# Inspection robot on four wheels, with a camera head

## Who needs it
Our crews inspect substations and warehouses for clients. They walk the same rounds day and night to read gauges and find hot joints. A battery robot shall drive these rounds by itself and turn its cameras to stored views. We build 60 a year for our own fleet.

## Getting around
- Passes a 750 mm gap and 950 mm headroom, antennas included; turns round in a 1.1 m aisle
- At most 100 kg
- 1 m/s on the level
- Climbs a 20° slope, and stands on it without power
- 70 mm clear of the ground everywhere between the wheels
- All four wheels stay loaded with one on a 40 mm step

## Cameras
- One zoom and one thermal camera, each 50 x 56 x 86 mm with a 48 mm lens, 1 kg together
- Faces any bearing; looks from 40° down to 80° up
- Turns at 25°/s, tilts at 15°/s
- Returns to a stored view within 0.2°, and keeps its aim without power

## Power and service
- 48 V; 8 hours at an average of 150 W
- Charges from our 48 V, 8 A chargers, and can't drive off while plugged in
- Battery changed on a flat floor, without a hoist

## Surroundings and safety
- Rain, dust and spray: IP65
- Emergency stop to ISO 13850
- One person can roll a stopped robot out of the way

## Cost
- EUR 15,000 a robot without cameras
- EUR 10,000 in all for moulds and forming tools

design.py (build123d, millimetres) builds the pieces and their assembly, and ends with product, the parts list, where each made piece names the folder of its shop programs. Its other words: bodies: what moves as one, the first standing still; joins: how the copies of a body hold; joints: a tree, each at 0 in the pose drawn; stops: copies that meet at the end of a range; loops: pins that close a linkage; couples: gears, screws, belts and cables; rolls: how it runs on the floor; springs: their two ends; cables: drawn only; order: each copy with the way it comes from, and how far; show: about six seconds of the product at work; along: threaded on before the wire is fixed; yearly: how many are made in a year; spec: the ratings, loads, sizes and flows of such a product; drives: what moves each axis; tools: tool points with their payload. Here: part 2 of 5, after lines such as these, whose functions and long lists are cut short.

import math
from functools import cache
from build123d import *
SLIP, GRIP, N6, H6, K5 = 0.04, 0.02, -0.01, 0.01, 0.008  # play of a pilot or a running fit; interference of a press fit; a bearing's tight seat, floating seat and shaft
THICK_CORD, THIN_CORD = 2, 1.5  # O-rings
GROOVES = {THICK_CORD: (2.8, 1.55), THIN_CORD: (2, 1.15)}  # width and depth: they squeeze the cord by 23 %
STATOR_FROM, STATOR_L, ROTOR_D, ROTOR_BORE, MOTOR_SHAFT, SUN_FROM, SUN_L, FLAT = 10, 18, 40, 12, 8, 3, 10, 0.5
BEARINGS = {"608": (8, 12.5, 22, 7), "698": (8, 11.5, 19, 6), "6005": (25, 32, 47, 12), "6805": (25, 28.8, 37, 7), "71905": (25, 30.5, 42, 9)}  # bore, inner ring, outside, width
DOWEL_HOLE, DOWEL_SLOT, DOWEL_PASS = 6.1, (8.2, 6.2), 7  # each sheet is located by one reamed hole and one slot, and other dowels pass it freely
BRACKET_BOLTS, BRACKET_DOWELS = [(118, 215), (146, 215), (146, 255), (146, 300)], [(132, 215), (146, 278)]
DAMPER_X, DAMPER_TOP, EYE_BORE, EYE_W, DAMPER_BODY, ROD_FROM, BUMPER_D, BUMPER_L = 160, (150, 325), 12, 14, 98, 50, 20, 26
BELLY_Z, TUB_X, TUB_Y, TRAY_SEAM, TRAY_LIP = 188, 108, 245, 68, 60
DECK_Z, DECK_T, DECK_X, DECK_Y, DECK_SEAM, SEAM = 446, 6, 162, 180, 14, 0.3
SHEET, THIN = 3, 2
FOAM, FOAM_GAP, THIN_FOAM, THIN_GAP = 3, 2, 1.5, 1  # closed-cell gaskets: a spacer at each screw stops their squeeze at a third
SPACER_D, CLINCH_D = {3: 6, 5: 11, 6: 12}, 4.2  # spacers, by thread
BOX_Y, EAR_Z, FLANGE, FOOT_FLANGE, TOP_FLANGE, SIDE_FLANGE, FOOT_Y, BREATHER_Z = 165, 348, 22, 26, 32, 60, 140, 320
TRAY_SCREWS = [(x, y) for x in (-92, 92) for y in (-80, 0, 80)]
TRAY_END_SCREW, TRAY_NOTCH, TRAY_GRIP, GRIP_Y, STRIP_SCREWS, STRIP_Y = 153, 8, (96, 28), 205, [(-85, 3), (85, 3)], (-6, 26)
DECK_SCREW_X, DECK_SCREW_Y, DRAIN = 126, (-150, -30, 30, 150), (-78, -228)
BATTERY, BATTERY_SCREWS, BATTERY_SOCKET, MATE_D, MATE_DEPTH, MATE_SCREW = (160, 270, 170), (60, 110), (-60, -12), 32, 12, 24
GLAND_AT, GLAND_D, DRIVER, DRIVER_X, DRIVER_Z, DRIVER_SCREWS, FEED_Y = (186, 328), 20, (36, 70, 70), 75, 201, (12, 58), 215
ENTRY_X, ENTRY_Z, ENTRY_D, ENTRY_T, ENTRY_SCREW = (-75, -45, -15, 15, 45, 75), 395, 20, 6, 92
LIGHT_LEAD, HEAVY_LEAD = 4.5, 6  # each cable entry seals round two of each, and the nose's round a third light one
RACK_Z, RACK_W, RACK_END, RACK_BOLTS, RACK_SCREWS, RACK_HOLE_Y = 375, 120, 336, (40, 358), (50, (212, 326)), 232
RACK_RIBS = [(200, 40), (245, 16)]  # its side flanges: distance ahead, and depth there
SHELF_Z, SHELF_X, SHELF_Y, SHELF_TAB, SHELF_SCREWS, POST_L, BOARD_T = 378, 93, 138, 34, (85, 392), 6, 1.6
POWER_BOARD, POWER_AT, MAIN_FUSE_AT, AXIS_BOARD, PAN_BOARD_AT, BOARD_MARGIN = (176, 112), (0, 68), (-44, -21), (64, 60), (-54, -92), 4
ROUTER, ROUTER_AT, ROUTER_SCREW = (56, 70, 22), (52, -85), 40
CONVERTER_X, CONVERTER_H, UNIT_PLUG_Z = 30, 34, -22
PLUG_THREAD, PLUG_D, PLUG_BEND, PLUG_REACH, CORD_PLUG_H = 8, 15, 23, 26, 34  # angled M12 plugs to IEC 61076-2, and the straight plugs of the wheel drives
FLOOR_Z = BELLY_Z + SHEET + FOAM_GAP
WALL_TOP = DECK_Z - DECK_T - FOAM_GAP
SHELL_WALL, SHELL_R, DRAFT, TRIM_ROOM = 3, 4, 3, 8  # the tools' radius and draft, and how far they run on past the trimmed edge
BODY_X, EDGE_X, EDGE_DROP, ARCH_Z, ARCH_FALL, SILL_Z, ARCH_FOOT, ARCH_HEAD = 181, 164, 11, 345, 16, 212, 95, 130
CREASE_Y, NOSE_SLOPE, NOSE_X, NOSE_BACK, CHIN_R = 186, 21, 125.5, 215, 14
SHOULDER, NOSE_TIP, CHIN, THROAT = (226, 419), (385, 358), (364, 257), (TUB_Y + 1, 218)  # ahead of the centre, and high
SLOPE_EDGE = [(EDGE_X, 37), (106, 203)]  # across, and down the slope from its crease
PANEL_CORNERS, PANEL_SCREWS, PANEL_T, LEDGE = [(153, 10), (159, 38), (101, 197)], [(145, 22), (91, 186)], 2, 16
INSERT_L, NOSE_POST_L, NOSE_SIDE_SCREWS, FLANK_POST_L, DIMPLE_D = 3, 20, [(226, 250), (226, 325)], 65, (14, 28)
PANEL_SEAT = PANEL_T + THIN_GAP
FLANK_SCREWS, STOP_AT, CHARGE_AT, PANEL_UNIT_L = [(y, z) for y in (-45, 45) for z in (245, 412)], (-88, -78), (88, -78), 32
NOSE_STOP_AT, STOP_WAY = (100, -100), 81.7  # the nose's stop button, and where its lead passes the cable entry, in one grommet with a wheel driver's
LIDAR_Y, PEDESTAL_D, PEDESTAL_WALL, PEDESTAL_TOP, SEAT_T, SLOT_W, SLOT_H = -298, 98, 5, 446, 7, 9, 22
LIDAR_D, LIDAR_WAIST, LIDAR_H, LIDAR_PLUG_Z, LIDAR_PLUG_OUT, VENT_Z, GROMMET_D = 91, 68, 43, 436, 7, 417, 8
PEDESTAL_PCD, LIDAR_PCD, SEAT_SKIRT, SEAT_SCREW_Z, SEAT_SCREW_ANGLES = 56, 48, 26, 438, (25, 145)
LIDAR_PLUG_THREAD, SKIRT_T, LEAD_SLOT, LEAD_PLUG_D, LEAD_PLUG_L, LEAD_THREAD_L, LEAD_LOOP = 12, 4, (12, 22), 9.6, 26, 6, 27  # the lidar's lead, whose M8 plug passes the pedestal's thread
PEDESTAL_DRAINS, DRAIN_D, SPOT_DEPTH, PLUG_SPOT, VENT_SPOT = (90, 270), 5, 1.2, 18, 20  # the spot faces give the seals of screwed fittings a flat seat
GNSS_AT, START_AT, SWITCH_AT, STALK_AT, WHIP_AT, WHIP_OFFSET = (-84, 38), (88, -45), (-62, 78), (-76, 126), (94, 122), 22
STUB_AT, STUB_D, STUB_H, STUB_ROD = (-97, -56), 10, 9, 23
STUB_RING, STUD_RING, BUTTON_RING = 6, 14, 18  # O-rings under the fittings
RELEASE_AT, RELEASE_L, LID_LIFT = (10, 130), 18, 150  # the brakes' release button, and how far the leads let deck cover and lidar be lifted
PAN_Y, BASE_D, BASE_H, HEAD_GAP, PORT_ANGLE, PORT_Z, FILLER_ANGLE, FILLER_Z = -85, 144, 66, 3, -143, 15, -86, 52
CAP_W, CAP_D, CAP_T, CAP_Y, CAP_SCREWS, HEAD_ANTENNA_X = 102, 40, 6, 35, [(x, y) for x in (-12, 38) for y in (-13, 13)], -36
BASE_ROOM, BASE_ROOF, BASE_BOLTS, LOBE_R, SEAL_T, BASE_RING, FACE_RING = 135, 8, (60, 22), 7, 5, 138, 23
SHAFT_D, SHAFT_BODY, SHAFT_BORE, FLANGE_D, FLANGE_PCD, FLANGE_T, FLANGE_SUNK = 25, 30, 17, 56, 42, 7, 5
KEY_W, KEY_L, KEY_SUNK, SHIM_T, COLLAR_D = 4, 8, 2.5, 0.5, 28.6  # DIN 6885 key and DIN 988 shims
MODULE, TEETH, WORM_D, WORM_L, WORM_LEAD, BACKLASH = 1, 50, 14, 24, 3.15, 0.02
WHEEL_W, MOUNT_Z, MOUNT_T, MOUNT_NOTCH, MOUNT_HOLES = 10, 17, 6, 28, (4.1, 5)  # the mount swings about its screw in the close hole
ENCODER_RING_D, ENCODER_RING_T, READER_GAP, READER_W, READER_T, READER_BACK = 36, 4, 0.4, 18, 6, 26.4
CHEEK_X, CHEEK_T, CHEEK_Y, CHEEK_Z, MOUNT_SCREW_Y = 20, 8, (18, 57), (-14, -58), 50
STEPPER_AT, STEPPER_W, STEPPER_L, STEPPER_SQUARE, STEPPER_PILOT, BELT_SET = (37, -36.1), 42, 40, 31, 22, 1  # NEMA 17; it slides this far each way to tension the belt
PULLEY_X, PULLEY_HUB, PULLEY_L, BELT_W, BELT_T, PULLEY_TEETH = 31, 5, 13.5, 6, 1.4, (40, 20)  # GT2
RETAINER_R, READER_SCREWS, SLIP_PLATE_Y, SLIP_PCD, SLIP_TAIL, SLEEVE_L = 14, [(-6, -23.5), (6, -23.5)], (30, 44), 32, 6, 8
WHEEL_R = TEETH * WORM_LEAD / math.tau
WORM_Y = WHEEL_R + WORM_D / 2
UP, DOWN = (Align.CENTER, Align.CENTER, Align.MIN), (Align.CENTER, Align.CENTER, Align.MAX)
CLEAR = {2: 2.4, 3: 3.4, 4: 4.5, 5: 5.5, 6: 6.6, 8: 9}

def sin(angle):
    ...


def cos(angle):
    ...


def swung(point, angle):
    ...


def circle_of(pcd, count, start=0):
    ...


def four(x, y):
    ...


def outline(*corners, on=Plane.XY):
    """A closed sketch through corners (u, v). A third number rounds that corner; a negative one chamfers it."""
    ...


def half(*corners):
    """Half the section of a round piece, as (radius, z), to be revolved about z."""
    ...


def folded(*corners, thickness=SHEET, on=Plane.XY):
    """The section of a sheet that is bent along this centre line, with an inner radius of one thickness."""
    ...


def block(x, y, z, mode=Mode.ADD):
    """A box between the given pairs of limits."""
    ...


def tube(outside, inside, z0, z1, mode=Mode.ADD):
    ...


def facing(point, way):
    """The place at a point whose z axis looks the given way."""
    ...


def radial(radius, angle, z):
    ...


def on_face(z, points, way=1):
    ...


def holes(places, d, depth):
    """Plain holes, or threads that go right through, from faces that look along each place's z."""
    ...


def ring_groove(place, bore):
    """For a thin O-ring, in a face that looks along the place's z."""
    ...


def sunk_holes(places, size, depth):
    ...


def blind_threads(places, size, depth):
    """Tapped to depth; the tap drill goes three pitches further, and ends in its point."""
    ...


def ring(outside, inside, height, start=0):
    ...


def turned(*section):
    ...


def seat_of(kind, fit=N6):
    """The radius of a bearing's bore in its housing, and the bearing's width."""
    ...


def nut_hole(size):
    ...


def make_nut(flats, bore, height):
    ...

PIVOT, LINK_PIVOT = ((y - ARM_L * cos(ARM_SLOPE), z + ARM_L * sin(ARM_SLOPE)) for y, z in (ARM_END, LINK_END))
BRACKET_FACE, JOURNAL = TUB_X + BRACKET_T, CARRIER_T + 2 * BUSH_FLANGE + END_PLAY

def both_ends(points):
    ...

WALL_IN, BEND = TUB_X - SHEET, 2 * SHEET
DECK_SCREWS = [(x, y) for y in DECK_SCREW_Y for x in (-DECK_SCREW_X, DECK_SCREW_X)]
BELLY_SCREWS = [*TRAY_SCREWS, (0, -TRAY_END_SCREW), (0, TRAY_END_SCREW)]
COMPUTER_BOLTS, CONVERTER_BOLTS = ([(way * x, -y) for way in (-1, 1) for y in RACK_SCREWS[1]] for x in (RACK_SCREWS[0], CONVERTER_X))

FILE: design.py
UNIT_SOCKETS = [(x, -RACK_HOLE_Y) for x in ENTRY_X[1:5]]
PEDESTAL_BOLTS, LIDAR_BOLTS = circle_of(PEDESTAL_PCD, 4, 45), circle_of(LIDAR_PCD, 3, 90)


def on_side(x, points, way=1):
    return [facing((x, y, z), (way, 0, 0)) for y, z in points]


def on_end(y, points, way=-1):
    return [facing((x, y, z), (0, way, 0)) for x, z in points]


WALL_NUTS, DECK_NUTS = on_side(WALL_IN, FLANK_SCREWS, -1) + on_face(FLOOR_Z + SHEET, [p for p in TRAY_SCREWS if p[0] > 0]), on_face(WALL_TOP - SHEET, DECK_SCREWS[1::2], -1)
BRACKET_NUTS, BULKHEAD_DOWELS = ([hole for way in (-1, 1) for hole in on_side(way * (WALL_IN - SHEET), [(-y, z) for y, z in points], -way)] for points in (BRACKET_BOLTS, BRACKET_DOWELS))
RACK_FIXINGS, ENTRY_FIXINGS = ([(way * x, z) for way in (-1, 1)] for x, z in (RACK_BOLTS, (ENTRY_SCREW, ENTRY_Z)))
BULKHEAD_NUTS = on_end(SHEET - BOX_Y, RACK_FIXINGS, 1) + on_face(FLOOR_Z + SHEET, [(0, -TRAY_END_SCREW)])
ENTRY_NUTS, BREATHER = on_end(SHEET - BOX_Y, ENTRY_FIXINGS, 1), on_end(-BOX_Y, [(0, BREATHER_Z)])
WALL_DOWELS = on_side(TUB_X, both_ends(BRACKET_DOWELS))  # the lower pair, then the upper
STRIP_NUTS, SHELF_NUTS = on_face(-SHEET, STRIP_SCREWS, -1), [nut for way in (-1, 1) for nut in on_side(way * (WALL_IN - THIN), both_ends([SHELF_SCREWS]), -way)]


def dowel_seats(near, far):
    """A round hole for one dowel, and for the other a slot that points at it: their distance may scatter by a millimetre."""
    holes([near], DOWEL_HOLE, SHEET)
    with BuildSketch(Plane(far.position, far.position - near.position, far.z_axis.direction)) as slot:
        SlotOverall(*DOWEL_SLOT)
    extrude(slot.sketch, -SHEET, mode=Mode.SUBTRACT)


@cache
def make_side_wall():
    """Flanges carry the deck and the belly tray; a tab at each end closes the tray's corner."""
    mid, end, notch = TUB_X - SHEET / 2, TUB_Y - BEND, FLOOR_Z + BEND
    web = [(FOOT_Y, notch + 2), (FOOT_Y + SHEET, notch + 2), (FOOT_Y + SHEET, FLOOR_Z), (end, FLOOR_Z), (end, EAR_Z), (BOX_Y, EAR_Z, 3), (BOX_Y, WALL_TOP - BEND)]
    with BuildPart() as wall:
        extrude(outline(*web, *[(-y, *rest) for y, *rest in web[::-1]], on=Plane.YZ.offset(WALL_IN)), SHEET)
        extrude(folded((mid, notch + 4), (mid, FLOOR_Z + SHEET / 2), (TUB_X - FOOT_FLANGE, FLOOR_Z + SHEET / 2), on=Plane.XZ), FOOT_Y, both=True)
        extrude(folded((mid, WALL_TOP - 10), (mid, WALL_TOP - SHEET / 2), (TUB_X + TOP_FLANGE, WALL_TOP - SHEET / 2), on=Plane.XZ), BOX_Y, both=True)
        for way in (-1, 1):
            extrude(folded((mid, way * (end - 4)), (mid, way * (TUB_Y - SHEET / 2)), (TRAY_SEAM + SEAM, way * (TUB_Y - SHEET / 2)), on=Plane.XY.offset(FLOOR_Z)), EAR_Z - FLOOR_Z)
        holes(on_side(TUB_X, both_ends(BRACKET_BOLTS)), CLEAR[6], SHEET)
        dowel_seats(*WALL_DOWELS[:2])
        holes(WALL_DOWELS[2:], DOWEL_PASS, SHEET)
        holes(on_side(TUB_X, both_ends([GLAND_AT])), GLAND_D + 0.5, SHEET)
        holes(on_side(TUB_X, both_ends([SHELF_SCREWS])), CLEAR[4], SHEET)
        holes(on_side(TUB_X, both_ends(NOSE_SIDE_SCREWS)), CLEAR[5], SHEET)
        holes(WALL_NUTS, nut_hole(5), SHEET)
        holes(DECK_NUTS, nut_hole(6), SHEET)
    return wall.part


DRIVER_BOLTS = [(x, DRIVER_Z + z) for x in (-DRIVER_X, DRIVER_X) for z in DRIVER_SCREWS]


@cache
def make_bulkhead():
    """The cross member at each end of the battery box; the arm brackets are dowelled and screwed to its flanges, through the side walls."""
    mid, side, z0, z1 = SHEET / 2 - BOX_Y, WALL_IN - SHEET / 2, FLOOR_Z + BEND, WALL_TOP - BEND
    with BuildPart() as bulkhead:
        extrude(folded((-side, SIDE_FLANGE - BOX_Y), (-side, mid), (side, mid), (side, SIDE_FLANGE - BOX_Y), on=Plane.XY.offset(z0 + 1)), z1 - z0 - 2)
        low, high = FLOOR_Z + SHEET / 2, WALL_TOP - SHEET / 2
        extrude(folded((FLANGE - BOX_Y, low), (mid, low), (mid, high), (FLANGE - BOX_Y, high), on=Plane.YZ), WALL_IN - BEND - 1, both=True)
        holes(BRACKET_NUTS, nut_hole(6), SHEET)
        dowel_seats(*BULKHEAD_DOWELS[:2])
        dowel_seats(*BULKHEAD_DOWELS[2:])
        holes(on_end(-BOX_Y, [(x, ENTRY_Z) for x in ENTRY_X]), ENTRY_D, SHEET)
        holes(on_end(-BOX_Y, DRIVER_BOLTS), CLEAR[4], SHEET)
        holes(BULKHEAD_NUTS, nut_hole(5), SHEET)
        holes(ENTRY_NUTS, nut_hole(4), SHEET)
        holes(BREATHER, 10, SHEET)  # M10 x 1
    return bulkhead.part


@cache
def make_seam_seal(side):
    """Sealant in the seam between bulkhead and side wall, and in the bend reliefs at its ends."""
    inner, end = side * (WALL_IN - BEND - 1), -FOOT_Y
    with BuildPart() as seal:
        block((inner, side * WALL_IN), (-BOX_Y, BEND - BOX_Y), (FLOOR_Z, WALL_TOP))
        block((inner - side * BEND, side * TUB_X), (-BOX_Y, end), (FLOOR_Z, FLOOR_Z + BEND + SHEET))
        block((inner, side * (TUB_X + SHEET)), (-BOX_Y, end), (WALL_TOP - BEND - SHEET, WALL_TOP))
        add(make_bulkhead(), mode=Mode.SUBTRACT)
        add(make_side_wall(), rotation=(0, 0, 90 - 90 * side), mode=Mode.SUBTRACT)
    return max(seal.solids(), key=lambda solid: solid.volume)


@cache
def make_belly_tray():
    """It comes down between the arm brackets with the battery on it, by a hand hole at each end, and slides out on the floor."""
    end, top = TUB_Y - SHEET / 2, BELLY_Z + SHEET
    with BuildPart() as tray:
        with BuildSketch(Plane.XY.offset(BELLY_Z)):
            RectangleRounded(2 * TUB_X - 1, 2 * TUB_Y, BEND)
            with Locations((0, -TUB_Y), (0, TUB_Y)):
                Rectangle(2 * (TRAY_SEAM + SHEET), 2 * (BEND + 2), mode=Mode.SUBTRACT)
            with Locations(*four(TUB_X, PIVOT[0])):
                RectangleRounded(2 * TRAY_NOTCH, 32, 5, mode=Mode.SUBTRACT)  # it passes the pivots' screws
        extrude(amount=SHEET)
        extrude(folded((-end, BELLY_Z + TRAY_LIP), (-end, BELLY_Z + SHEET / 2), (end, BELLY_Z + SHEET / 2), (end, BELLY_Z + TRAY_LIP), on=Plane.YZ), TRAY_SEAM, both=True)
        with BuildSketch(Plane.XY.offset(BELLY_Z)) as grips, Locations((0, -GRIP_Y), (0, GRIP_Y)):
            SlotOverall(*TRAY_GRIP)
        extrude(grips.sketch, SHEET, mode=Mode.SUBTRACT)
        holes(on_face(top, BELLY_SCREWS), CLEAR[5], SHEET)
        holes(on_face(top, four(*BATTERY_SCREWS)), CLEAR[6], SHEET)
        holes(on_face(top, [DRAIN]), 8, SHEET)
    return tray.part


@cache
def make_belly_gasket():
    with BuildPart() as gasket:
        with BuildSketch():
            RectangleRounded(2 * (TUB_X - TRAY_NOTCH), 2 * (BOX_Y - SHEET), 5)
            RectangleRounded(2 * (TUB_X - FOOT_FLANGE), 2 * (BOX_Y - FLANGE), 3, mode=Mode.SUBTRACT)
        extrude(amount=FOAM)
        holes(on_face(FOAM, BELLY_SCREWS), SPACER_D[5] + 0.2, FOAM)
    return gasket.part


@cache
def make_deck_gasket():
    with BuildPart() as gasket:
        with BuildSketch() as plan:
            Rectangle(2 * (TUB_X + TOP_FLANGE), 2 * (BOX_Y - SHEET))
            Rectangle(2 * TUB_X, 2 * (BOX_Y - FLANGE), mode=Mode.SUBTRACT)
            with Locations((0, sum(STRIP_Y) / 2)):
                Rectangle(2 * TUB_X, STRIP_Y[1] - STRIP_Y[0])
            fillet(plan.vertices(), 4)
        extrude(amount=FOAM)
        holes(on_face(FOAM, DECK_SCREWS + STRIP_SCREWS), SPACER_D[6] + 0.2, FOAM)
    return gasket.part


def base_room():
    """The plan of the room in the pan base, with a lobe for each bolt."""
    with BuildSketch() as room:
        Circle(BASE_ROOM / 2)
        with Locations(*four(*BASE_BOLTS)):
            Circle(LOBE_R, mode=Mode.SUBTRACT)
        fillet(room.vertices().filter_by(lambda v: abs(v.Y) > 1 and abs(math.hypot(v.X, v.Y) - BASE_ROOM / 2) < 0.01), 7.5)
    return room.sketch


@cache
def make_head_bridge():
    """The front half of the deck. To hoist the robot, four DIN 580 eye bolts take the place of the deck's corner screws."""
    with BuildPart() as bridge:
        extrude(outline((-DECK_X, -DECK_Y, 2), (DECK_X, -DECK_Y, 2), (DECK_X, DECK_SEAM - SEAM), (-DECK_X, DECK_SEAM - SEAM)), -DECK_T)
        extrude(Pos(0, PAN_Y) * base_room(), -DECK_T, mode=Mode.SUBTRACT)
        sunk_holes(on_face(0, [p for p in DECK_SCREWS if p[1] < DECK_SEAM] + STRIP_SCREWS), 6, DECK_T)
        sunk_holes(on_face(-DECK_T, [(x, PAN_Y + y) for x, y in four(*BASE_BOLTS)], -1), 5, DECK_T)
        holes(on_face(0, [START_AT]), 16, DECK_T)  # M16 x 1 for the start button
        holes(on_face(0, [STUB_AT]), 5, DECK_T)
    return bridge.part


@cache
def make_deck_cover():
    """The rear half of the deck, and the lid over the boards."""
    with BuildPart() as cover:
        extrude(outline((-DECK_X, DECK_SEAM + SEAM), (DECK_X, DECK_SEAM + SEAM), (DECK_X, DECK_Y, 2), (-DECK_X, DECK_Y, 2)), -DECK_T)
        sunk_holes(on_face(0, [p for p in DECK_SCREWS if p[1] > DECK_SEAM]), 6, DECK_T)
        holes(on_face(0, [GNSS_AT, STALK_AT, WHIP_AT]), 12.3, DECK_T)
        holes(on_face(0, [SWITCH_AT]), 22.3, DECK_T)  # IEC 60947-5-1 panel hole
        holes(on_face(0, [RELEASE_AT]), 16, DECK_T)  # M16 x 1 for the release button
    return cover.part


@cache
def make_seam_strip():
    """Backs the gasket under the deck's seam."""
    with BuildPart() as strip:
        with BuildSketch():
            with Locations((0, sum(STRIP_Y) / 2)):
                RectangleRounded(2 * WALL_IN, STRIP_Y[1] - STRIP_Y[0], 2)
        extrude(amount=-SHEET)
        holes(STRIP_NUTS, nut_hole(6), SHEET)
    return strip.part


@cache
def make_rack():
    """In the nose it carries lidar and computer, in the tail the converters. Its side flanges lean on the bulkhead, and take the bending."""
    mid, level, side, relief, under = -BOX_Y - SHEET / 2, RACK_Z - SHEET / 2, RACK_W / 2 + BEND - SHEET / 2, -BOX_Y - BEND - SHEET, RACK_Z - BEND
    rib = [(-RACK_END, under), (-RACK_END, RACK_Z - RACK_RIBS[1][1], 3), *[(-y, RACK_Z - deep) for y, deep in RACK_RIBS[::-1]], (-BOX_Y, RACK_Z - RACK_RIBS[0][1], 3), (-BOX_Y, under)]
    with BuildPart() as rack:
        extrude(folded((mid, RACK_BOLTS[1] - 14), (mid, level), (-RACK_END, level), on=Plane.YZ), RACK_W / 2 - SHEET, both=True)
        extrude(folded((-side, under - 6), (-side, level), (side, level), (side, under - 6), on=Plane.XZ.offset(-relief)), RACK_END + relief)
        for way in (-1, 1):
            extrude(outline(*rib, on=Plane.YZ.offset(way * side)), SHEET / 2, both=True)
        holes(on_end(-BOX_Y - SHEET, RACK_FIXINGS), CLEAR[5], SHEET)
        holes(on_face(RACK_Z, COMPUTER_BOLTS + CONVERTER_BOLTS), CLEAR[4], SHEET)
        holes(on_face(RACK_Z, [(x, LIDAR_Y + y) for x, y in PEDESTAL_BOLTS]), 3, SHEET)
        holes(on_face(RACK_Z, UNIT_SOCKETS), PLUG_D + 3, SHEET)
    return rack.part


def board_holes(size, at=(0, 0)):
    return [(at[0] + x, at[1] + y) for x, y in four(size[0] / 2 - BOARD_MARGIN, size[1] / 2 - BOARD_MARGIN)]


POWER_HOLES = [*board_holes(POWER_BOARD), (0, BOARD_MARGIN - POWER_BOARD[1] / 2), (0, POWER_BOARD[1] / 2 - BOARD_MARGIN)]
SHELF_POSTS = [(POWER_AT[0] + x, POWER_AT[1] + y) for x, y in POWER_HOLES] + board_holes(AXIS_BOARD, PAN_BOARD_AT)
ROUTER_BOLTS = [(ROUTER_AT[0], ROUTER_AT[1] + y) for y in (-ROUTER_SCREW, ROUTER_SCREW)]
MATE_BOLTS = [(BATTERY_SOCKET[0] + x, BATTERY_SOCKET[1]) for x in (-MATE_SCREW, MATE_SCREW)]
POST_HOLE = CLINCH_D - GRIP


@cache
def make_shelf():
    """Carries the boards and the router, above the battery; it hangs by four tabs, and lifts out past the flanks' nuts."""
    side, floor, top = WALL_IN - THIN / 2, SHELF_Z - THIN / 2, SHELF_SCREWS[1] + 9
    with BuildPart() as shelf:
        for way in (-1, 1):
            extrude(folded((-side, top), (-side, floor), (side, floor), (side, top), thickness=THIN, on=Plane.XZ.offset(way * SHELF_SCREWS[0])), SHELF_TAB / 2, both=True)
        with BuildSketch(Plane.XY.offset(SHELF_Z)):
            RectangleRounded(2 * SHELF_X, 2 * SHELF_Y, 5)
        extrude(amount=-THIN)
        holes(SHELF_NUTS, nut_hole(4), THIN)
        holes(on_face(SHELF_Z, SHELF_POSTS + ROUTER_BOLTS + MATE_BOLTS), POST_HOLE, THIN)
        holes(on_face(SHELF_Z, [BATTERY_SOCKET]), MATE_D + 4, THIN)
    return shelf.part


# ---------------------------------------------------------------- shell
SLOPE = Plane(origin=(0, -CREASE_Y, DECK_Z), x_dir=(1, 0, 0), z_dir=(0, -sin(NOSE_SLOPE), cos(NOSE_SLOPE)))
PANEL_HOLES = [(side * x, -down) for x, down in PANEL_SCREWS for side in (-1, 1)]
SKIN_SLOPE, CORE_DEPTH = SLOPE.offset(-PANEL_SEAT), SHELL_R + SHELL_WALL


def drafted(depth):
    return depth * math.tan(math.radians(DRAFT))


def on_slope(x, down):
    return SKIN_SLOPE.from_local_coords((x, -down, 0))


def panel_shape(inset=0, on=Plane.XY):
    corners = [(x, -down) for x, down in PANEL_CORNERS]
    with BuildSketch(on) as sketch:
        Polygon(*corners[::-1], *[(-x, y) for x, y in corners], align=None)
        if inset:
            offset(amount=-inset, kind=Kind.INTERSECTION)
        fillet(sketch.vertices(), max(4 - inset, 4))
    return sketch.sketch


def faceted(middle, reach, facets):
    """The core of a shell whose outer facets each pass through three corners; reach gives its limits in x, y and z."""
    with BuildPart() as core:
        block(*reach)
        for a, b, c in ([Vector(*corner) for corner in facet] for facet in facets):
            normal = (b - a).cross(c - a).normalized()
            normal *= math.copysign(1, normal.dot(a - Vector(*middle)))
            split(bisect_by=Plane(origin=a - normal * CORE_DEPTH, z_dir=normal), keep=Keep.BOTTOM)
    return core.part


def across(a, b):
    """A facet that is level from side to side, through two points (distance ahead, height)."""
    return (0, -a[0], a[1]), (1, -a[0], a[1]), (0, -b[0], b[1])


def upright_facet(a, b):
    return (*a, 0), (*a, 1), (*b, 0)


def mirrored(axis, *facets):
    """The facets on both sides of the centre."""
    return [*facets, *[[tuple(-v if name == axis else v for name, v in zip("xyz", corner)) for corner in facet] for facet in facets]]


def rounded_body(cores, wall):
    """Over its cores: the tool's face with no wall, and the skin with it."""
    with BuildPart() as body:
        for core in cores:
            add(offset(core, SHELL_R + wall, kind=Kind.ARC, mode=Mode.PRIVATE))
    return body.part


CHIN_X, CHIN_AT = TUB_X + NOSE_POST_L + SHELL_WALL + drafted(5), NOSE_SIDE_SCREWS[0][0]  # its sides lie on the posts


@cache
def nose_cores():
    """The hood above the wheel arches, and the chin between them."""
    crease, edge, lip, back = on_slope(EDGE_X, 0), on_slope(*SLOPE_EDGE[0]), on_slope(*SLOPE_EDGE[1]), Vector(drafted(100), 100, drafted(100))
    shoulder, rim, lip_edge = (BODY_X - drafted(SHOULDER[0] - BOX_Y), -SHOULDER[0], SHOULDER[1]), Vector(EDGE_X, -BOX_Y, DECK_Z), (-lip.Y, lip.Z)
    middle, reach = (0, -300, 370), ((-2 * BODY_X, 2 * BODY_X), (-500, 2 * TRIM_ROOM - BOX_Y), (100, 500))
    front = [across((BOX_Y, DECK_Z), (BOX_Y + back.Y, DECK_Z - back.Z)), across((-crease.Y, crease.Z), lip_edge), across(lip_edge, NOSE_TIP), across(NOSE_TIP, CHIN),
             *mirrored("x", (edge, lip, shoulder), upright_facet(shoulder[:2], (NOSE_X, -NOSE_TIP[0])))]
    arch = (BODY_X, -BOX_Y, ARCH_Z), (BODY_X, -BOX_Y - back.Y, ARCH_Z + back.Z), (NOSE_X, -BOX_Y, ARCH_Z - ARCH_FALL)
    bevel = rim, rim + back, rim + Vector(BODY_X - EDGE_X, 0, -EDGE_DROP)
    hood = faceted(middle, reach, [*front, *mirrored("x", arch, upright_facet((BODY_X, -BOX_Y), shoulder[:2]), bevel, (crease, edge, shoulder))])
    with BuildPart() as chin:
        add(faceted(middle, reach, [*front, across(CHIN, THROAT), *mirrored("x", upright_facet((CHIN_X, -CHIN_AT), (CHIN_X + back.X, back.Y - CHIN_AT)))]))
        fillet(chin.edges().filter_by(lambda edge: abs(edge.center().X) > 1 and edge.center().Z < CHIN[1] and edge.length > 150), CHIN_R - CORE_DEPTH)
    return hood, chin.part


NOSE_NOTCHES = {"suspension": (DAMPER_X - 10, NOSE_BACK, (SILL_Z - 24, ARCH_Z + 16)), "frame": (TUB_X + SEAM, THROAT[0], (SILL_Z - 24, SILL_Z + 20)),
                "deck": (DECK_X + SEAM, DECK_Y + SEAM, (DECK_Z - 16, DECK_Z + 10))}  # half width, distance ahead, and heights
INSERT_HOLES = [SKIN_SLOPE.location * Pos(x, y) for x, y in PANEL_HOLES]
NOSE_HOLES = [facing((way * (CHIN_X + drafted(5)), -y, z), (way, 0, 0)) for way in (-1, 1) for y, z in NOSE_SIDE_SCREWS]


@cache
def make_nose():
    """One shell serves as nose and as tail. Notches in its rim take frame, suspension and deck."""
    with BuildPart() as nose:
        add(rounded_body(nose_cores(), SHELL_WALL))
        add(rounded_body(nose_cores(), 0), mode=Mode.SUBTRACT)
        block((-2 * BODY_X, 2 * BODY_X), (-BOX_Y, 0), (0, 500), Mode.SUBTRACT)
        for half_width, ahead, z in NOSE_NOTCHES.values():
            block((-half_width, half_width), (-ahead, -BOX_Y), z, Mode.SUBTRACT)
        extrude(panel_shape(LEDGE, SKIN_SLOPE), 2 * SHELL_WALL, both=True, mode=Mode.SUBTRACT)
        holes(NOSE_HOLES, CLEAR[5], SHELL_WALL + 1)
        holes(INSERT_HOLES, 4, SHELL_WALL)
    return nose.part


@cache
def make_shell_post(length, stud):
    with BuildPart() as post:
        add(make_nut(8, 5, length))
        tube(5, 0, -stud, length - 10)
    return post.part


FLANK_RIM, DIMPLE_X = BRACKET_FACE + 1, TUB_X + FLANK_POST_L


@cache
def flank_cores():
    """The skin above the wheel arches, and the side between them."""
    deep = BODY_X - FLANK_RIM
    middle, reach = (150, 0, 390), ((FLANK_RIM - 2 * TRIM_ROOM, 2 * BODY_X), (-2 * BOX_Y, 2 * BOX_Y), (100, 500))

    def level(a, b):
        return (a[0], 0, a[1]), (a[0], 1, a[1]), (b[0], 0, b[1])

    face = [level((BODY_X, 0), (BODY_X, 1)), level((BODY_X, DECK_Z - EDGE_DROP), (EDGE_X, DECK_Z))]
    arch = [(BODY_X, ARCH_FOOT, SILL_Z), (BODY_X, ARCH_HEAD, ARCH_Z), (FLANK_RIM, ARCH_HEAD + drafted(deep), ARCH_Z - drafted(deep))]
    end = upright_facet((BODY_X, BOX_Y + TRIM_ROOM), (FLANK_RIM, BOX_Y + TRIM_ROOM + drafted(deep)))
    upper = faceted(middle, reach, [*face, level((BODY_X, ARCH_Z), (FLANK_RIM, ARCH_Z - drafted(deep))), *mirrored("y", end)])
    side = faceted(middle, (*reach[:2], (100, ARCH_Z + 3 * CORE_DEPTH)), [face[0], level((BODY_X, SILL_Z + drafted(deep)), (FLANK_RIM, SILL_Z)), *mirrored("y", arch)])
    return upper, side


def flank_body(wall):
    """The screws' heads lie in dimples."""
    floor, mouth, deep = DIMPLE_D[0] / 2, DIMPLE_D[1] / 2, BODY_X - SHELL_WALL - DIMPLE_X
    wider = (SHELL_WALL - wall) * math.tan(math.atan2(deep, mouth - floor) / 2)
    with BuildPart() as body:
        add(rounded_body(flank_cores(), wall))
        with Locations(*on_side(DIMPLE_X + wall, FLANK_SCREWS)):
            add(turned((0, 0), (floor + wider, 0), (mouth + wider, deep), (0, deep)), mode=Mode.SUBTRACT)
    return body.part


FLANK_HOLES = on_side(DIMPLE_X + SHELL_WALL, FLANK_SCREWS)


@cache
def make_flank():
    with BuildPart() as flank:
        add(flank_body(SHELL_WALL))
        add(flank_body(0), mode=Mode.SUBTRACT)
        block((FLANK_RIM, BODY_X + 1), (SEAM - BOX_Y, BOX_Y - SEAM), (0, DECK_Z), Mode.INTERSECT)
        block((0, DECK_X + SEAM), (-BOX_Y, BOX_Y), (DECK_Z - 2 * DECK_T, DECK_Z + 1), Mode.SUBTRACT)
        holes(FLANK_HOLES, CLEAR[5], SHELL_WALL)
    return flank.part


PANEL_LEAN = PANEL_T * math.tan(math.radians(NOSE_SLOPE)) / 2
GROMMET_AT = (-PEDESTAL_D / 2 - LIDAR_PLUG_OUT, (LIDAR_Y + CREASE_Y) / cos(NOSE_SLOPE) - PANEL_LEAN)


def panel():
    extrude(panel_shape(), -PANEL_T)
    holes(on_face(0, PANEL_HOLES), CLEAR[3], PANEL_T)


@cache
def make_nose_panel():
    """The upright pedestal passes through its slope; the lidar's cable is laid through a slit into its grommet."""
    with BuildPart() as plate:
        panel()
        with BuildSketch():
            with Locations((0, GROMMET_AT[1])):
                Ellipse(PEDESTAL_D / 2 + 0.4, (PEDESTAL_D / 2 + 0.4) / cos(NOSE_SLOPE) + PANEL_LEAN)
            with Locations(GROMMET_AT):
                Circle(GROMMET_D / 2)
                Rectangle(2 * LIDAR_PLUG_OUT, 5, align=(Align.MIN, Align.CENTER))
        extrude(amount=-PANEL_T, mode=Mode.SUBTRACT)
        holes(on_face(0, [NOSE_STOP_AT]), 22.3, PANEL_T)  # IEC 60947-5-1 panel hole
    return plate.part


@cache
def make_panel_grommet():
    r = GROMMET_D / 2
    return turned((r - 0.7, 1), (r + 2, 1, 0.8), (r + 2, 0), (r, 0), (r, -PANEL_T), (r + 0.7, -PANEL_T), (r - 0.4, -PANEL_T - 1.5), (r - 0.7, -PANEL_T - 1.5))


@cache
def make_tail_panel():
    """The service panel."""
    with BuildPart() as plate:
        panel()
        holes(on_face(0, [STOP_AT, CHARGE_AT]), 22.3, PANEL_T)  # IEC 60947-5-1 panel holes
    return plate.part


@cache
def make_panel_gasket():
    with BuildPart() as gasket:
        extrude(panel_shape() - panel_shape(LEDGE), THIN_FOAM)
        holes(on_face(THIN_FOAM, PANEL_HOLES), SPACER_D[3] + 0.2, THIN_FOAM)
    return gasket.part


# ---------------------------------------------------------------- lidar
PEDESTAL_H, PEDESTAL_IN = PEDESTAL_TOP - RACK_Z, PEDESTAL_D / 2 - PEDESTAL_WALL


PLUG_SEAT, VENT_SEAT = (radial(PEDESTAL_D / 2 - SPOT_DEPTH, angle, z - RACK_Z) for angle, z in ((180, LIDAR_PLUG_Z), (0, VENT_Z)))
DRAIN_HOLES = [radial(PEDESTAL_D / 2, angle, PEDESTAL_WALL + DRAIN_D / 2) for angle in PEDESTAL_DRAINS]
LEAD_SOCKET = on_face(0, [(0, 0)], -1)  # under the lidar


def spot_face(seat, d):
    holes([seat * Pos(0, 0, SPOT_DEPTH)], d, SPOT_DEPTH)


@cache
def make_pedestal():
    """It is no sealed room: lidar and connectors are IP67, and what rain gets in runs out at its floor."""
    with BuildPart() as pedestal:
        revolve(half((0, 0), (PEDESTAL_D / 2, 0, -0.5), (PEDESTAL_D / 2, PEDESTAL_H, -0.5), (PEDESTAL_IN, PEDESTAL_H, -0.5), (PEDESTAL_IN, PEDESTAL_WALL), (0, PEDESTAL_WALL)), Axis.Z)
        block((-SLOT_W / 2, SLOT_W / 2), (-PEDESTAL_D, 0), (PEDESTAL_H - SLOT_H, PEDESTAL_H), Mode.SUBTRACT)
        holes(on_face(PEDESTAL_WALL, PEDESTAL_BOLTS), CLEAR[3], PEDESTAL_WALL)
        holes([radial(PEDESTAL_D / 2, angle, SEAT_SCREW_Z - RACK_Z) for angle in SEAT_SCREW_ANGLES], 4, 2 * PEDESTAL_WALL)
        holes(DRAIN_HOLES, DRAIN_D, PEDESTAL_WALL + 1)
        spot_face(PLUG_SEAT, PLUG_SPOT)
        spot_face(VENT_SEAT, VENT_SPOT)
        holes([PLUG_SEAT], LIDAR_PLUG_THREAD, PEDESTAL_WALL)  # M12 x 1
        holes([VENT_SEAT], 10, PEDESTAL_WALL)  # M10 x 1
    return pedestal.part


@cache
def make_lidar_seat():
    """It turns in the pedestal to aim the lidar, and two set screws lock it. The slot in its skirt is open below, and comes down astride the lidar's lead."""
    skirt = PEDESTAL_IN - SLIP
    with BuildPart() as seat:
        revolve(half((10, 0), (skirt - SKIRT_T, 0), (skirt - SKIRT_T, -SEAT_SKIRT), (skirt, -SEAT_SKIRT, -0.5), (skirt, 0), (PEDESTAL_D / 2, 0), (PEDESTAL_D / 2, SEAT_T, 5), (10, SEAT_T)), Axis.Z)
        holes(on_face(SEAT_T, LIDAR_BOLTS), CLEAR[4], SEAT_T)
        block((-PEDESTAL_D, 0), (-LEAD_SLOT[0] / 2, LEAD_SLOT[0] / 2), (-SEAT_SKIRT, LEAD_SLOT[1] - SEAT_SKIRT), Mode.SUBTRACT)
    return seat.part


@cache
def make_lidar():
    r, waist = LIDAR_D / 2, LIDAR_WAIST / 2
    with BuildPart() as lidar:
        revolve(half((0, 0), (waist, 0), (waist, 12), (waist + 2, 12), (r, 32, 4), (r, LIDAR_H - 3, 4), (r / 2, LIDAR_H, 60), (0, LIDAR_H)), Axis.Z)
        holes(on_face(0, LIDAR_BOLTS, -1), 4, 9)
        holes(LEAD_SOCKET, 8, LEAD_THREAD_L + 1)
    return lidar.part


@cache
def make_lead_plug():
    """A straight M8 plug to IEC 61076-2; its grip stands out under the seat."""
    r = LEAD_PLUG_D / 2
    return turned((0, -LEAD_THREAD_L), (4, -LEAD_THREAD_L, -0.5), (4, 0), (r, 0), (r, LEAD_PLUG_L - 8), (3, LEAD_PLUG_L), (0, LEAD_PLUG_L))

@cache
def make_lidar_plug():
    """An angled bulkhead connector; its cable leaves along -y."""
    with BuildPart() as plug:
        tube(LIDAR_PLUG_THREAD, 0, -3.5, 0)
        tube(16, 0, 0, SPOT_DEPTH + 0.5)
        block((-8, 8), (-9, 9), (SPOT_DEPTH + 0.5, SPOT_DEPTH + 2 * LIDAR_PLUG_OUT - 1))
        chamfer(plug.edges().group_by(Axis.Z)[-1], 1)
    return plug.part


# ---------------------------------------------------------------- bought electrical units
def casing(x, y, z, corner=3):
    with BuildSketch(Plane.XY.offset(z[0])) as plan:
        with Locations((sum(x) / 2, sum(y) / 2)):
            RectangleRounded(x[1] - x[0], y[1] - y[0], corner)
    extrude(plan.sketch, z[1] - z[0])


def sockets(places):
    """Keyed M12 sockets, sunk in a case."""
    holes(places, 12, PLUG_THREAD + 1)


@cache
def make_angled_plug():
    """Its cable leaves along +y."""
    with BuildPart() as plug:
        revolve(half((0, -PLUG_THREAD), (6, -PLUG_THREAD, -0.5), (6, 0), (PLUG_D / 2, 0), (PLUG_D / 2, PLUG_BEND + 6, 4), (0, PLUG_BEND + 6)), Axis.Z)
        with Locations(facing((0, 0, PLUG_BEND), (0, 1, 0))):
            Cylinder(4.5, PLUG_REACH, align=UP)
    return plug.part


BATTERY_TOP, MATE_T, MATE_H = BELLY_Z + SHEET + BATTERY[2], 3, 5
BATTERY_PINS = [(BATTERY_SOCKET[0] + x, BATTERY_SOCKET[1] + y) for x, y in ((-8, 3), (8, 3), (0, -9))]


@cache
def make_battery():
    w, length, h = BATTERY
    r = (MATE_D + 0.4) / 2
    with BuildPart() as battery:
        casing((-w / 2, w / 2), (-length / 2, length / 2), (0, h), 8)
        add(Pos(*BATTERY_SOCKET, h) * turned((0, 0), (r + 2, 0), (r, -3), (r, -MATE_DEPTH - 2), (0, -MATE_DEPTH - 2)), mode=Mode.SUBTRACT)
        holes(on_face(0, four(*BATTERY_SCREWS), -1), 6, 12)
    return battery.part


@cache
def make_battery_plug():
    """z = 0 lies on the shelf. Its insert floats in its flange, and finds the battery's socket as the tray goes up."""
    tip = BATTERY_TOP - MATE_DEPTH - SHELF_Z
    with BuildPart() as plug:
        casing((-MATE_SCREW - 5, MATE_SCREW + 5), (-MATE_D / 2 - 3, MATE_D / 2 + 3), (0, MATE_T), 10)
        revolve(half((0, tip), (MATE_D / 2, tip, -2), (MATE_D / 2, MATE_H), (0, MATE_H)), Axis.Z)
        holes(on_face(MATE_T, [(-MATE_SCREW, 0), (MATE_SCREW, 0)]), CLEAR[3], MATE_T)
    return plug.part


DRIVER_SOCKETS = on_face(DRIVER[2], [(0, BOX_Y - GLAND_AT[0]), (0, BOX_Y - FEED_Y)])


@cache
def make_wheel_driver():
    """Its back lies on the bulkhead at y = 0."""
    w, deep, h = DRIVER
    with BuildPart() as driver:
        casing((-w / 2, w / 2), (-deep, 0), (0, h), 2)
        with GridLocations(w, 7, 2, 7), Locations((0, -deep / 2, 0)):
            Box(6, 3, h, align=UP, mode=Mode.SUBTRACT)
        with Locations(*DRIVER_SOCKETS):
            add(make_nut(19, 10, 4))
            Cylinder(7, 12, align=UP)
        holes(on_end(0, [(0, z) for z in DRIVER_SCREWS], 1), 4, 9)
    return driver.part


UNIT_Y, UNIT_H, LIDAR_SOCKET_Y = (-RACK_SCREWS[1][1] - 5, -RACK_SCREWS[1][0] + 5), 44, -262
LIDAR_SOCKET = Plane((2 - RACK_W / 2, LIDAR_SOCKET_Y, UNIT_PLUG_Z - 5), (0, 0, -1), (-1, 0, 0)).location
COMPUTER_SOCKETS, CONVERTER_SOCKET = [*[Pos(*point) for point in UNIT_SOCKETS], LIDAR_SOCKET], Pos(CONVERTER_X - ENTRY_X[4], -RACK_HOLE_Y)


@cache
def make_computer():
    """It hangs under the rack, whose underside is z = 0."""
    with BuildPart() as computer:
        casing((-RACK_W / 2 + 2, RACK_W / 2 - 2), UNIT_Y, (-UNIT_H, 0))
        with GridLocations(8, 1, 13, 1), Locations((0, sum(UNIT_Y) / 2, -UNIT_H)):
            Box(4, 200, 16, mode=Mode.SUBTRACT)
        block((8 - RACK_SCREWS[0], RACK_SCREWS[0] - 8), (UNIT_Y[0], LIDAR_SOCKET_Y), (-2, 0), Mode.SUBTRACT)  # room for the pedestal's screws
        sockets(COMPUTER_SOCKETS)
        holes(on_face(0, COMPUTER_BOLTS), 4, 9)
    return computer.part


@cache
def make_converter():
    """One four-pole socket takes its input and its output."""
    with BuildPart() as converter:
        casing((-26, 26), UNIT_Y, (-CONVERTER_H, 0))
        with GridLocations(8, 1, 5, 1), Locations((0, sum(UNIT_Y) / 2, -CONVERTER_H)):
            Box(4, 200, 8, mode=Mode.SUBTRACT)
        sockets([CONVERTER_SOCKET])
        holes(on_face(0, [(0, -y) for y in RACK_SCREWS[1]]), 4, 9)
    return converter.part


@cache
def make_router():
    w, length, h = ROUTER
    with BuildPart() as router:
        casing((-w / 2, w / 2), (-length / 2, length / 2), (0, h))
        casing((-8, 8), (-ROUTER_SCREW - 5, ROUTER_SCREW + 5), (0, THIN))
        holes(on_face(THIN, [(0, -ROUTER_SCREW), (0, ROUTER_SCREW)]), CLEAR[3], THIN)
    return router.part


@cache
def make_cable_entry(stop_way=None):
    """Two halves close round slit grommets, so the cables go through the bulkhead with their plugs on."""
    with BuildPart() as entry:
        casing((-ENTRY_SCREW - 7, ENTRY_SCREW + 7), (-14, 14), (0, ENTRY_T), 5)
        with Locations(*[(x, 0) for x in ENTRY_X]):
            Cylinder(ENTRY_D / 2 - 0.2, SHEET + 1, align=DOWN)
        holes(on_face(ENTRY_T, [(x, 0) for x in ENTRY_X[1:3]]), LIGHT_LEAD, 2 * ENTRY_T)
        holes(on_face(ENTRY_T, [(x, 0) for x in ENTRY_X[3:5]]), HEAVY_LEAD, 2 * ENTRY_T)
        holes(on_face(ENTRY_T, [(x, 0) for x in ENTRY_X[::5]]), 7, 2 * ENTRY_T)
        if stop_way:
            holes(on_face(ENTRY_T, [(stop_way, 0)]), LIGHT_LEAD, 2 * ENTRY_T)
        holes(on_face(ENTRY_T, [(-ENTRY_SCREW, 0), (ENTRY_SCREW, 0)]), CLEAR[4], ENTRY_T)
    return entry.part


def board(size, points, pegs=()):
    with BuildPart() as pcb:
        with BuildSketch():
            RectangleRounded(*size, 3)
        extrude(amount=BOARD_T)
        holes(on_face(BOARD_T, points), 3.2, BOARD_T)
        if pegs:
            holes(on_face(BOARD_T, pegs), 2.4, BOARD_T)
    return pcb.part


@cache
def make_power_board():
    return board(POWER_BOARD, POWER_HOLES, [MAIN_FUSE_AT])


@cache
def make_axis_board():
    return board(AXIS_BOARD, board_holes(AXIS_BOARD))


@cache
def make_grommet(hole, bore, length):
    """Its stem is squeezed into the hole."""
    return turned((bore / 2, 1, 0.4), (hole / 2 + 1.5, 1), (hole / 2 + 1.5, 0), (hole / 2 + 0.2, 0), (hole / 2 + 0.2, -length), (bore / 2, -length, 0.4))


@cache
def make_drain_plug():
    return turned((1.5, 3), (8, 3, 2), (8, 0), (4, 0), (4, -SHEET), (4.7, -SHEET), (3, -SHEET - 3), (1.5, -SHEET - 3))


STUD_L = 14


def stud(d=12, length=STUD_L, seal=STUD_RING):
    """Corners of a fitting's threaded stud, and of the groove for a thin O-ring round it."""
    (width, depth), middle = GROOVES[THIN_CORD], (seal + THIN_CORD) / 2
    return [(0, -length), (d / 2, -length), (d / 2, 0), (middle - width / 2, 0), (middle - width / 2, depth), (middle + width / 2, depth), (middle + width / 2, 0)]


@cache
def make_gnss_base():
    return turned(*stud(), (17, 0), (17, 16), (0, 16))


@cache
def make_gnss_cap():
    return turned((0, 16), (17, 16), (17, 26, 5), (0, 26))


@cache
def make_start_button():
    return turned(*stud(16, 26, BUTTON_RING), (12, 0), (12, 14, 2), (0, 14))


@cache
def make_start_knob():
    return turned((0, 14), (10.5, 14, 3), (10.5, 35, 9), (0, 35))


@cache
def make_release_button():
    """The brakes are open, and the robot can be pushed, only while a finger holds it down; its collar guards it."""
    return turned(*stud(16, RELEASE_L, BUTTON_RING), (12, 0), (12, 5, 1), (8, 5), (8, 3.5), (0, 3.5))


@cache
def make_main_switch():
    """Its nut holds it under the deck."""
    return turned(*stud(22, 30, FACE_RING), (15, 0), (15, 6, 1), (7, 6), (7, 26), (13, 26, 3), (13, 49, 7), (0, 49))


PANEL_SOCKET = Pos(0, 0, -PANEL_UNIT_L) * Rot(180, 0, 0)


def panel_unit(*head):
    """It is potted behind the panel too, and has its socket there."""
    with BuildPart() as unit:
        revolve(half(*stud(22, PANEL_UNIT_L, FACE_RING), (15, 0), *head), Axis.Z)
        sockets([PANEL_SOCKET])
    return unit.part


@cache
def make_stop_button():
    return panel_unit((15, 10, 1), (11, 10), (11, 18), (20, 18, 1), (20, 32, 10), (0, 32))


@cache
def make_charge_socket():
    return panel_unit((15, 3), (13, 3), (13, 11, 2), (0, 11))


@cache
def make_stub_antenna():
    """Its rod lies folded down on the deck."""
    with BuildPart() as antenna:
        revolve(half(*stud(5, STUD_L, STUB_RING), (STUB_D / 2 + 0.3, 0), (STUB_D / 2, STUB_H, 3.5), (0, STUB_H)), Axis.Z)
        with Locations(radial(STUB_D / 4, 0, 2.5)):
            Cylinder(1.2, STUB_ROD - STUB_D / 4, align=UP)
    return antenna.part


@cache
def make_stalk_antenna():
    """A rubber-clad antenna that bends outward."""
    with BuildPart() as antenna:
        revolve(half(*stud(), (10, 0), (10, 6, 2), (0, 6)), Axis.Z)
        for x, z, r in ((0, 6, 6), (-7, 45, 4), (-14, 90, 2.8), (-19, 150, 2.5)):
            with BuildSketch(Plane.XY.offset(z)), Locations((x, 0)):
                Circle(r)
        loft()
    return antenna.part


@cache
def make_whip_foot():
    with BuildPart() as foot:
        tube(12, 0, -STUD_L, 0)
        for z, length, width, x in ((0, 56, 26, 14), (7, 44, 20, 15), (18, 20, 12, WHIP_OFFSET - 4)):
            with BuildSketch(Plane.XY.offset(z)), Locations((x, 0)):
                Ellipse(length / 2, width / 2)
        loft()
        ring_groove(facing((0, 0, 0), (0, 0, -1)), STUD_RING)
        holes(on_face(18, [(WHIP_OFFSET, 0)]), 2.5, 12)
    return foot.part


@cache
def make_whip():
    with BuildPart() as whip:
        with BuildLine(Plane.XZ):
            Line((0, 6), (0, 130))
            TangentArc((0, 130), (-14, 378), tangent=(0, 1))
        with BuildSketch(Plane.XY.offset(6)):
            Circle(1.25)
        sweep()
        with Locations((-14, 0, 376)):
            Cone(2.5, 5.5, 7, align=UP)
    return whip.part


@cache
def make_receiver():
    """The tapered foot on the head holds the remote control's receiver."""
    return turned(*stud(12, CAP_T), (14, 0), (10, 39, 3), (1.25, 39), (1.25, 25), (0, 25))


@cache
def make_receiver_whip():
    return ring(2.5, 0, 98, 25)


@cache
def make_whip_ball():
    with BuildPart() as ball:
        with Locations((0, 0, 123)):
            Sphere(4.8)
        tube(2.5, 0, 115, 123, Mode.SUBTRACT)
    return ball.part


# ---------------------------------------------------------------- worm drive, the same for pan and tilt
CHEEK_OUT, WORM_END = CHEEK_X + CHEEK_T, PULLEY_X + PULLEY_L
WORM_BEARING_AT = (-CHEEK_X - BEARINGS["698"][3], CHEEK_OUT + SHIM_T - BEARINGS["698"][3])
MOUNT_BOLTS = [(way * (CHEEK_X + CHEEK_T / 2), MOUNT_SCREW_Y) for way in (-1, 1)]
RETAINER_BOLTS = [(WORM_Y + y, z) for y, z in circle_of(2 * RETAINER_R, 2, 45)]
STEPPER_BOLTS = [(STEPPER_AT[0] + y, STEPPER_AT[1] + z) for y, z in four(STEPPER_SQUARE / 2, STEPPER_SQUARE / 2)]
SLIP_PLATE_BOLTS, SLIP_RING_BOLTS = [(CHEEK_X + CHEEK_T / 2, y) for y in SLIP_PLATE_Y], circle_of(SLIP_PCD, 3, 30)
WORM_TIP, WORM_ROOT = WORM_D / 2 + MODULE, WORM_D / 2 - 1.2 * MODULE
GROOVE_FLOOR, FLANK = 0.7, math.tan(math.radians(20))


@cache
def make_worm_mount():
    """Two cheeks carry the worm, which slides in with its bearings; the long one carries the stepper too, in slots.
    Chosen shims under the retainer take out the worm's end play; the mount is swung in until the mesh has no play to feel, and then its screws are tightened."""
    seat, inner = 2 * seat_of("698", H6)[0], MOUNT_Z - MOUNT_T
    with BuildPart() as mount:
        extrude(outline((-CHEEK_OUT, CHEEK_Z[0], 1), (-CHEEK_X, CHEEK_Z[0], 1), (-CHEEK_X, inner, 5.5), (CHEEK_X, inner, 5.5), (CHEEK_X, CHEEK_Z[1]), (CHEEK_OUT, CHEEK_Z[1]),
                        (CHEEK_OUT, MOUNT_Z, 1), (-CHEEK_OUT, MOUNT_Z, 1), on=Plane.XZ.offset(-CHEEK_Y[1])), CHEEK_Y[1] - CHEEK_Y[0])
        block((-CHEEK_X, CHEEK_X), (0, MOUNT_NOTCH), (0, MOUNT_Z), Mode.SUBTRACT)  # it passes the wheel
        holes(on_side(CHEEK_OUT, [(WORM_Y, 0)]), seat, CHEEK_OUT - WORM_BEARING_AT[0])
        holes(on_side(CHEEK_OUT, [(WORM_Y, 0)]), 14, 2 * CHEEK_OUT)
        holes(on_side(CHEEK_OUT, [STEPPER_AT]), STEPPER_PILOT + 2 * BELT_SET, CHEEK_T)
        with BuildSketch(Plane.YZ.offset(CHEEK_X)), Locations(*STEPPER_BOLTS):
            SlotCenterToCenter(2 * BELT_SET, CLEAR[3], rotation=90)
        extrude(amount=CHEEK_T, mode=Mode.SUBTRACT)
        blind_threads(on_side(CHEEK_OUT, RETAINER_BOLTS), 3, 5)
        blind_threads(on_face(MOUNT_Z, MOUNT_BOLTS), 4, 12)
        blind_threads(on_face(CHEEK_Z[1], SLIP_PLATE_BOLTS, -1), 3, 7)
    return mount.part


def worm_section():
    r, neck = (BEARINGS["698"][0] + K5) / 2, 5.5
    first, second = -CHEEK_X, WORM_BEARING_AT[1]
    return half((0, WORM_BEARING_AT[0]), (r, WORM_BEARING_AT[0], -0.5), (r, first), (neck, first), (neck, -WORM_L / 2), (WORM_TIP, -WORM_L / 2, -1.5), (WORM_TIP, WORM_L / 2, -1.5),
                (neck, WORM_L / 2), (neck, second), (r, second), (r, WORM_END, -0.5), (0, WORM_END))


@cache
def make_worm():
    """One start, right-handed; at 4 degrees of lead it locks itself."""
    depth = WORM_TIP + 0.3 - WORM_ROOT
    groove = half((WORM_ROOT, -GROOVE_FLOOR / 2), (WORM_ROOT + depth, -GROOVE_FLOOR / 2 - depth * FLANK), (WORM_ROOT + depth, GROOVE_FLOOR / 2 + depth * FLANK), (WORM_ROOT, GROOVE_FLOOR / 2))
    with BuildPart() as turn:
        with BuildLine() as path:
            Helix(WORM_LEAD, WORM_LEAD, WORM_D / 2)
        sweep(groove, path.line, is_frenet=True)
    with BuildPart() as worm:
        revolve(worm_section().rotate(Axis.Z, 45), Axis.Z)
        for k in range(-5, 5):
            add(turn.part.transformed(offset=(0, 0, k * WORM_LEAD)), mode=Mode.SUBTRACT, clean=False)
        block((BEARINGS["698"][0] / 2 - FLAT, 5), (-5, 5), (PULLEY_X, WORM_END), Mode.SUBTRACT)
    return worm.part


def wheel_flank(radius, z, way):
    """Where the worm's flank, at this distance from the wheel's axis, touches the wheel as the two roll."""
    near = WORM_Y - radius
    r = math.hypot(near, z)
    flank = way * ((WORM_LEAD - GROOVE_FLOOR + BACKLASH) / 2 - (r - WORM_ROOT) * FLANK) + WORM_LEAD * math.atan2(z, near) / math.tau
    touch = (WHEEL_R - radius) / (way * FLANK * near / r + WORM_LEAD * z / r ** 2 / math.tau)
    return Vector(*swung((radius, touch), math.degrees((flank - touch) / WHEEL_R)))


@cache
def make_worm_wheel():
    """Throated: its teeth wrap the worm, and bear on it along lines. It has a gap and its keyway on the x axis."""
    bore, rim, face = (SHAFT_D + SLIP) / 2, WHEEL_R + 1.5 * MODULE, WHEEL_W / 2
    with BuildPart() as gap:
        for z in (k * (face + 0.1) / 3 for k in range(-3, 4)):
            root = WORM_Y - math.sqrt((WORM_TIP + 0.25 * MODULE) ** 2 - z ** 2)
            a, b = ([wheel_flank(radius, z, way) for radius in (root, (root + rim) / 2, rim + 0.05)] for way in (-1, 1))
            with BuildSketch(Plane.XY.offset(z)):
                with BuildLine():
                    ThreePointArc(*a), Line(a[2], b[2]), ThreePointArc(*b[::-1]), Polyline(b[0], b[0].normalized() * (root - 0.1), a[0].normalized() * (root - 0.1), a[0])
                make_face()
        loft()
    with BuildPart() as wheel:
        revolve(half((bore, -face, -0.5), (rim, -face), (rim, face), (bore, face, -0.5)).rotate(Axis.Z, 180 / TEETH), Axis.Z)
        Torus(WORM_Y, WORM_D / 2 - MODULE, rotation=(0, 0, 180 / TEETH), mode=Mode.SUBTRACT)
        block((0, SHAFT_D / 2 - KEY_SUNK + KEY_W + 0.3), (-KEY_W / 2, KEY_W / 2), (-face, face), Mode.SUBTRACT)
        with PolarLocations(0, TEETH):
            add(gap.part, mode=Mode.SUBTRACT)
    return wheel.part


RING_SEAT = MOUNT_Z - (READER_T + ENCODER_RING_T) / 2


@cache
def make_wheel_collar():
    """Between worm wheel and bearing; it carries the encoder's ring."""
    bore = (SHAFT_D + SLIP) / 2
    return turned((bore, WHEEL_W / 2, -0.3), (16, WHEEL_W / 2, -0.3), (16, RING_SEAT, -0.3), (COLLAR_D / 2, RING_SEAT), (COLLAR_D / 2, MOUNT_Z, -0.3), (bore, MOUNT_Z, -0.3))


@cache
def make_retainer():
    with BuildPart() as retainer:
        with BuildSketch() as plan:
            Polygon((RETAINER_R + 9, 0), (0, 15), (-RETAINER_R - 9, 0), (0, -15), align=None)
            fillet(plan.vertices().filter_by(lambda v: v.Y == 0), 4.5)
            fillet(plan.vertices().filter_by(lambda v: v.X == 0), 12)
            Circle(7.5, mode=Mode.SUBTRACT)
        extrude(amount=THIN)
        holes(on_face(THIN, circle_of(2 * RETAINER_R, 2)), CLEAR[3], THIN)
    return retainer.part


@cache
def make_stepper():
    with BuildPart() as stepper:
        extrude(outline(*[(x * STEPPER_W / 2, y * STEPPER_W / 2, -4) for x, y in ((-1, -1), (1, -1), (1, 1), (-1, 1))]), -STEPPER_L)
        tube(STEPPER_PILOT - SLIP, 0, 0, 2)
        tube(5.06, 0, 3 - STEPPER_L, 2, Mode.SUBTRACT)
        tube(22.4, 0, 9.8 - STEPPER_L, -7.8, Mode.SUBTRACT)
        holes(on_face(0, four(STEPPER_SQUARE / 2, STEPPER_SQUARE / 2)), 3, 5)
    return stepper.part


@cache
def make_stepper_rotor():
    with BuildPart() as rotor:
        tube(5, 0, 4 - STEPPER_L, WORM_END - CHEEK_X)
        tube(22, 0, 10 - STEPPER_L, -8)
        block((2.5 - FLAT, 3), (-3, 3), (CHEEK_T, WORM_END), Mode.SUBTRACT)
    return rotor.part


def belt_seat(teeth):
    """The radius that a belt of 2 mm pitch lies on."""
    return teeth / math.pi - 0.25
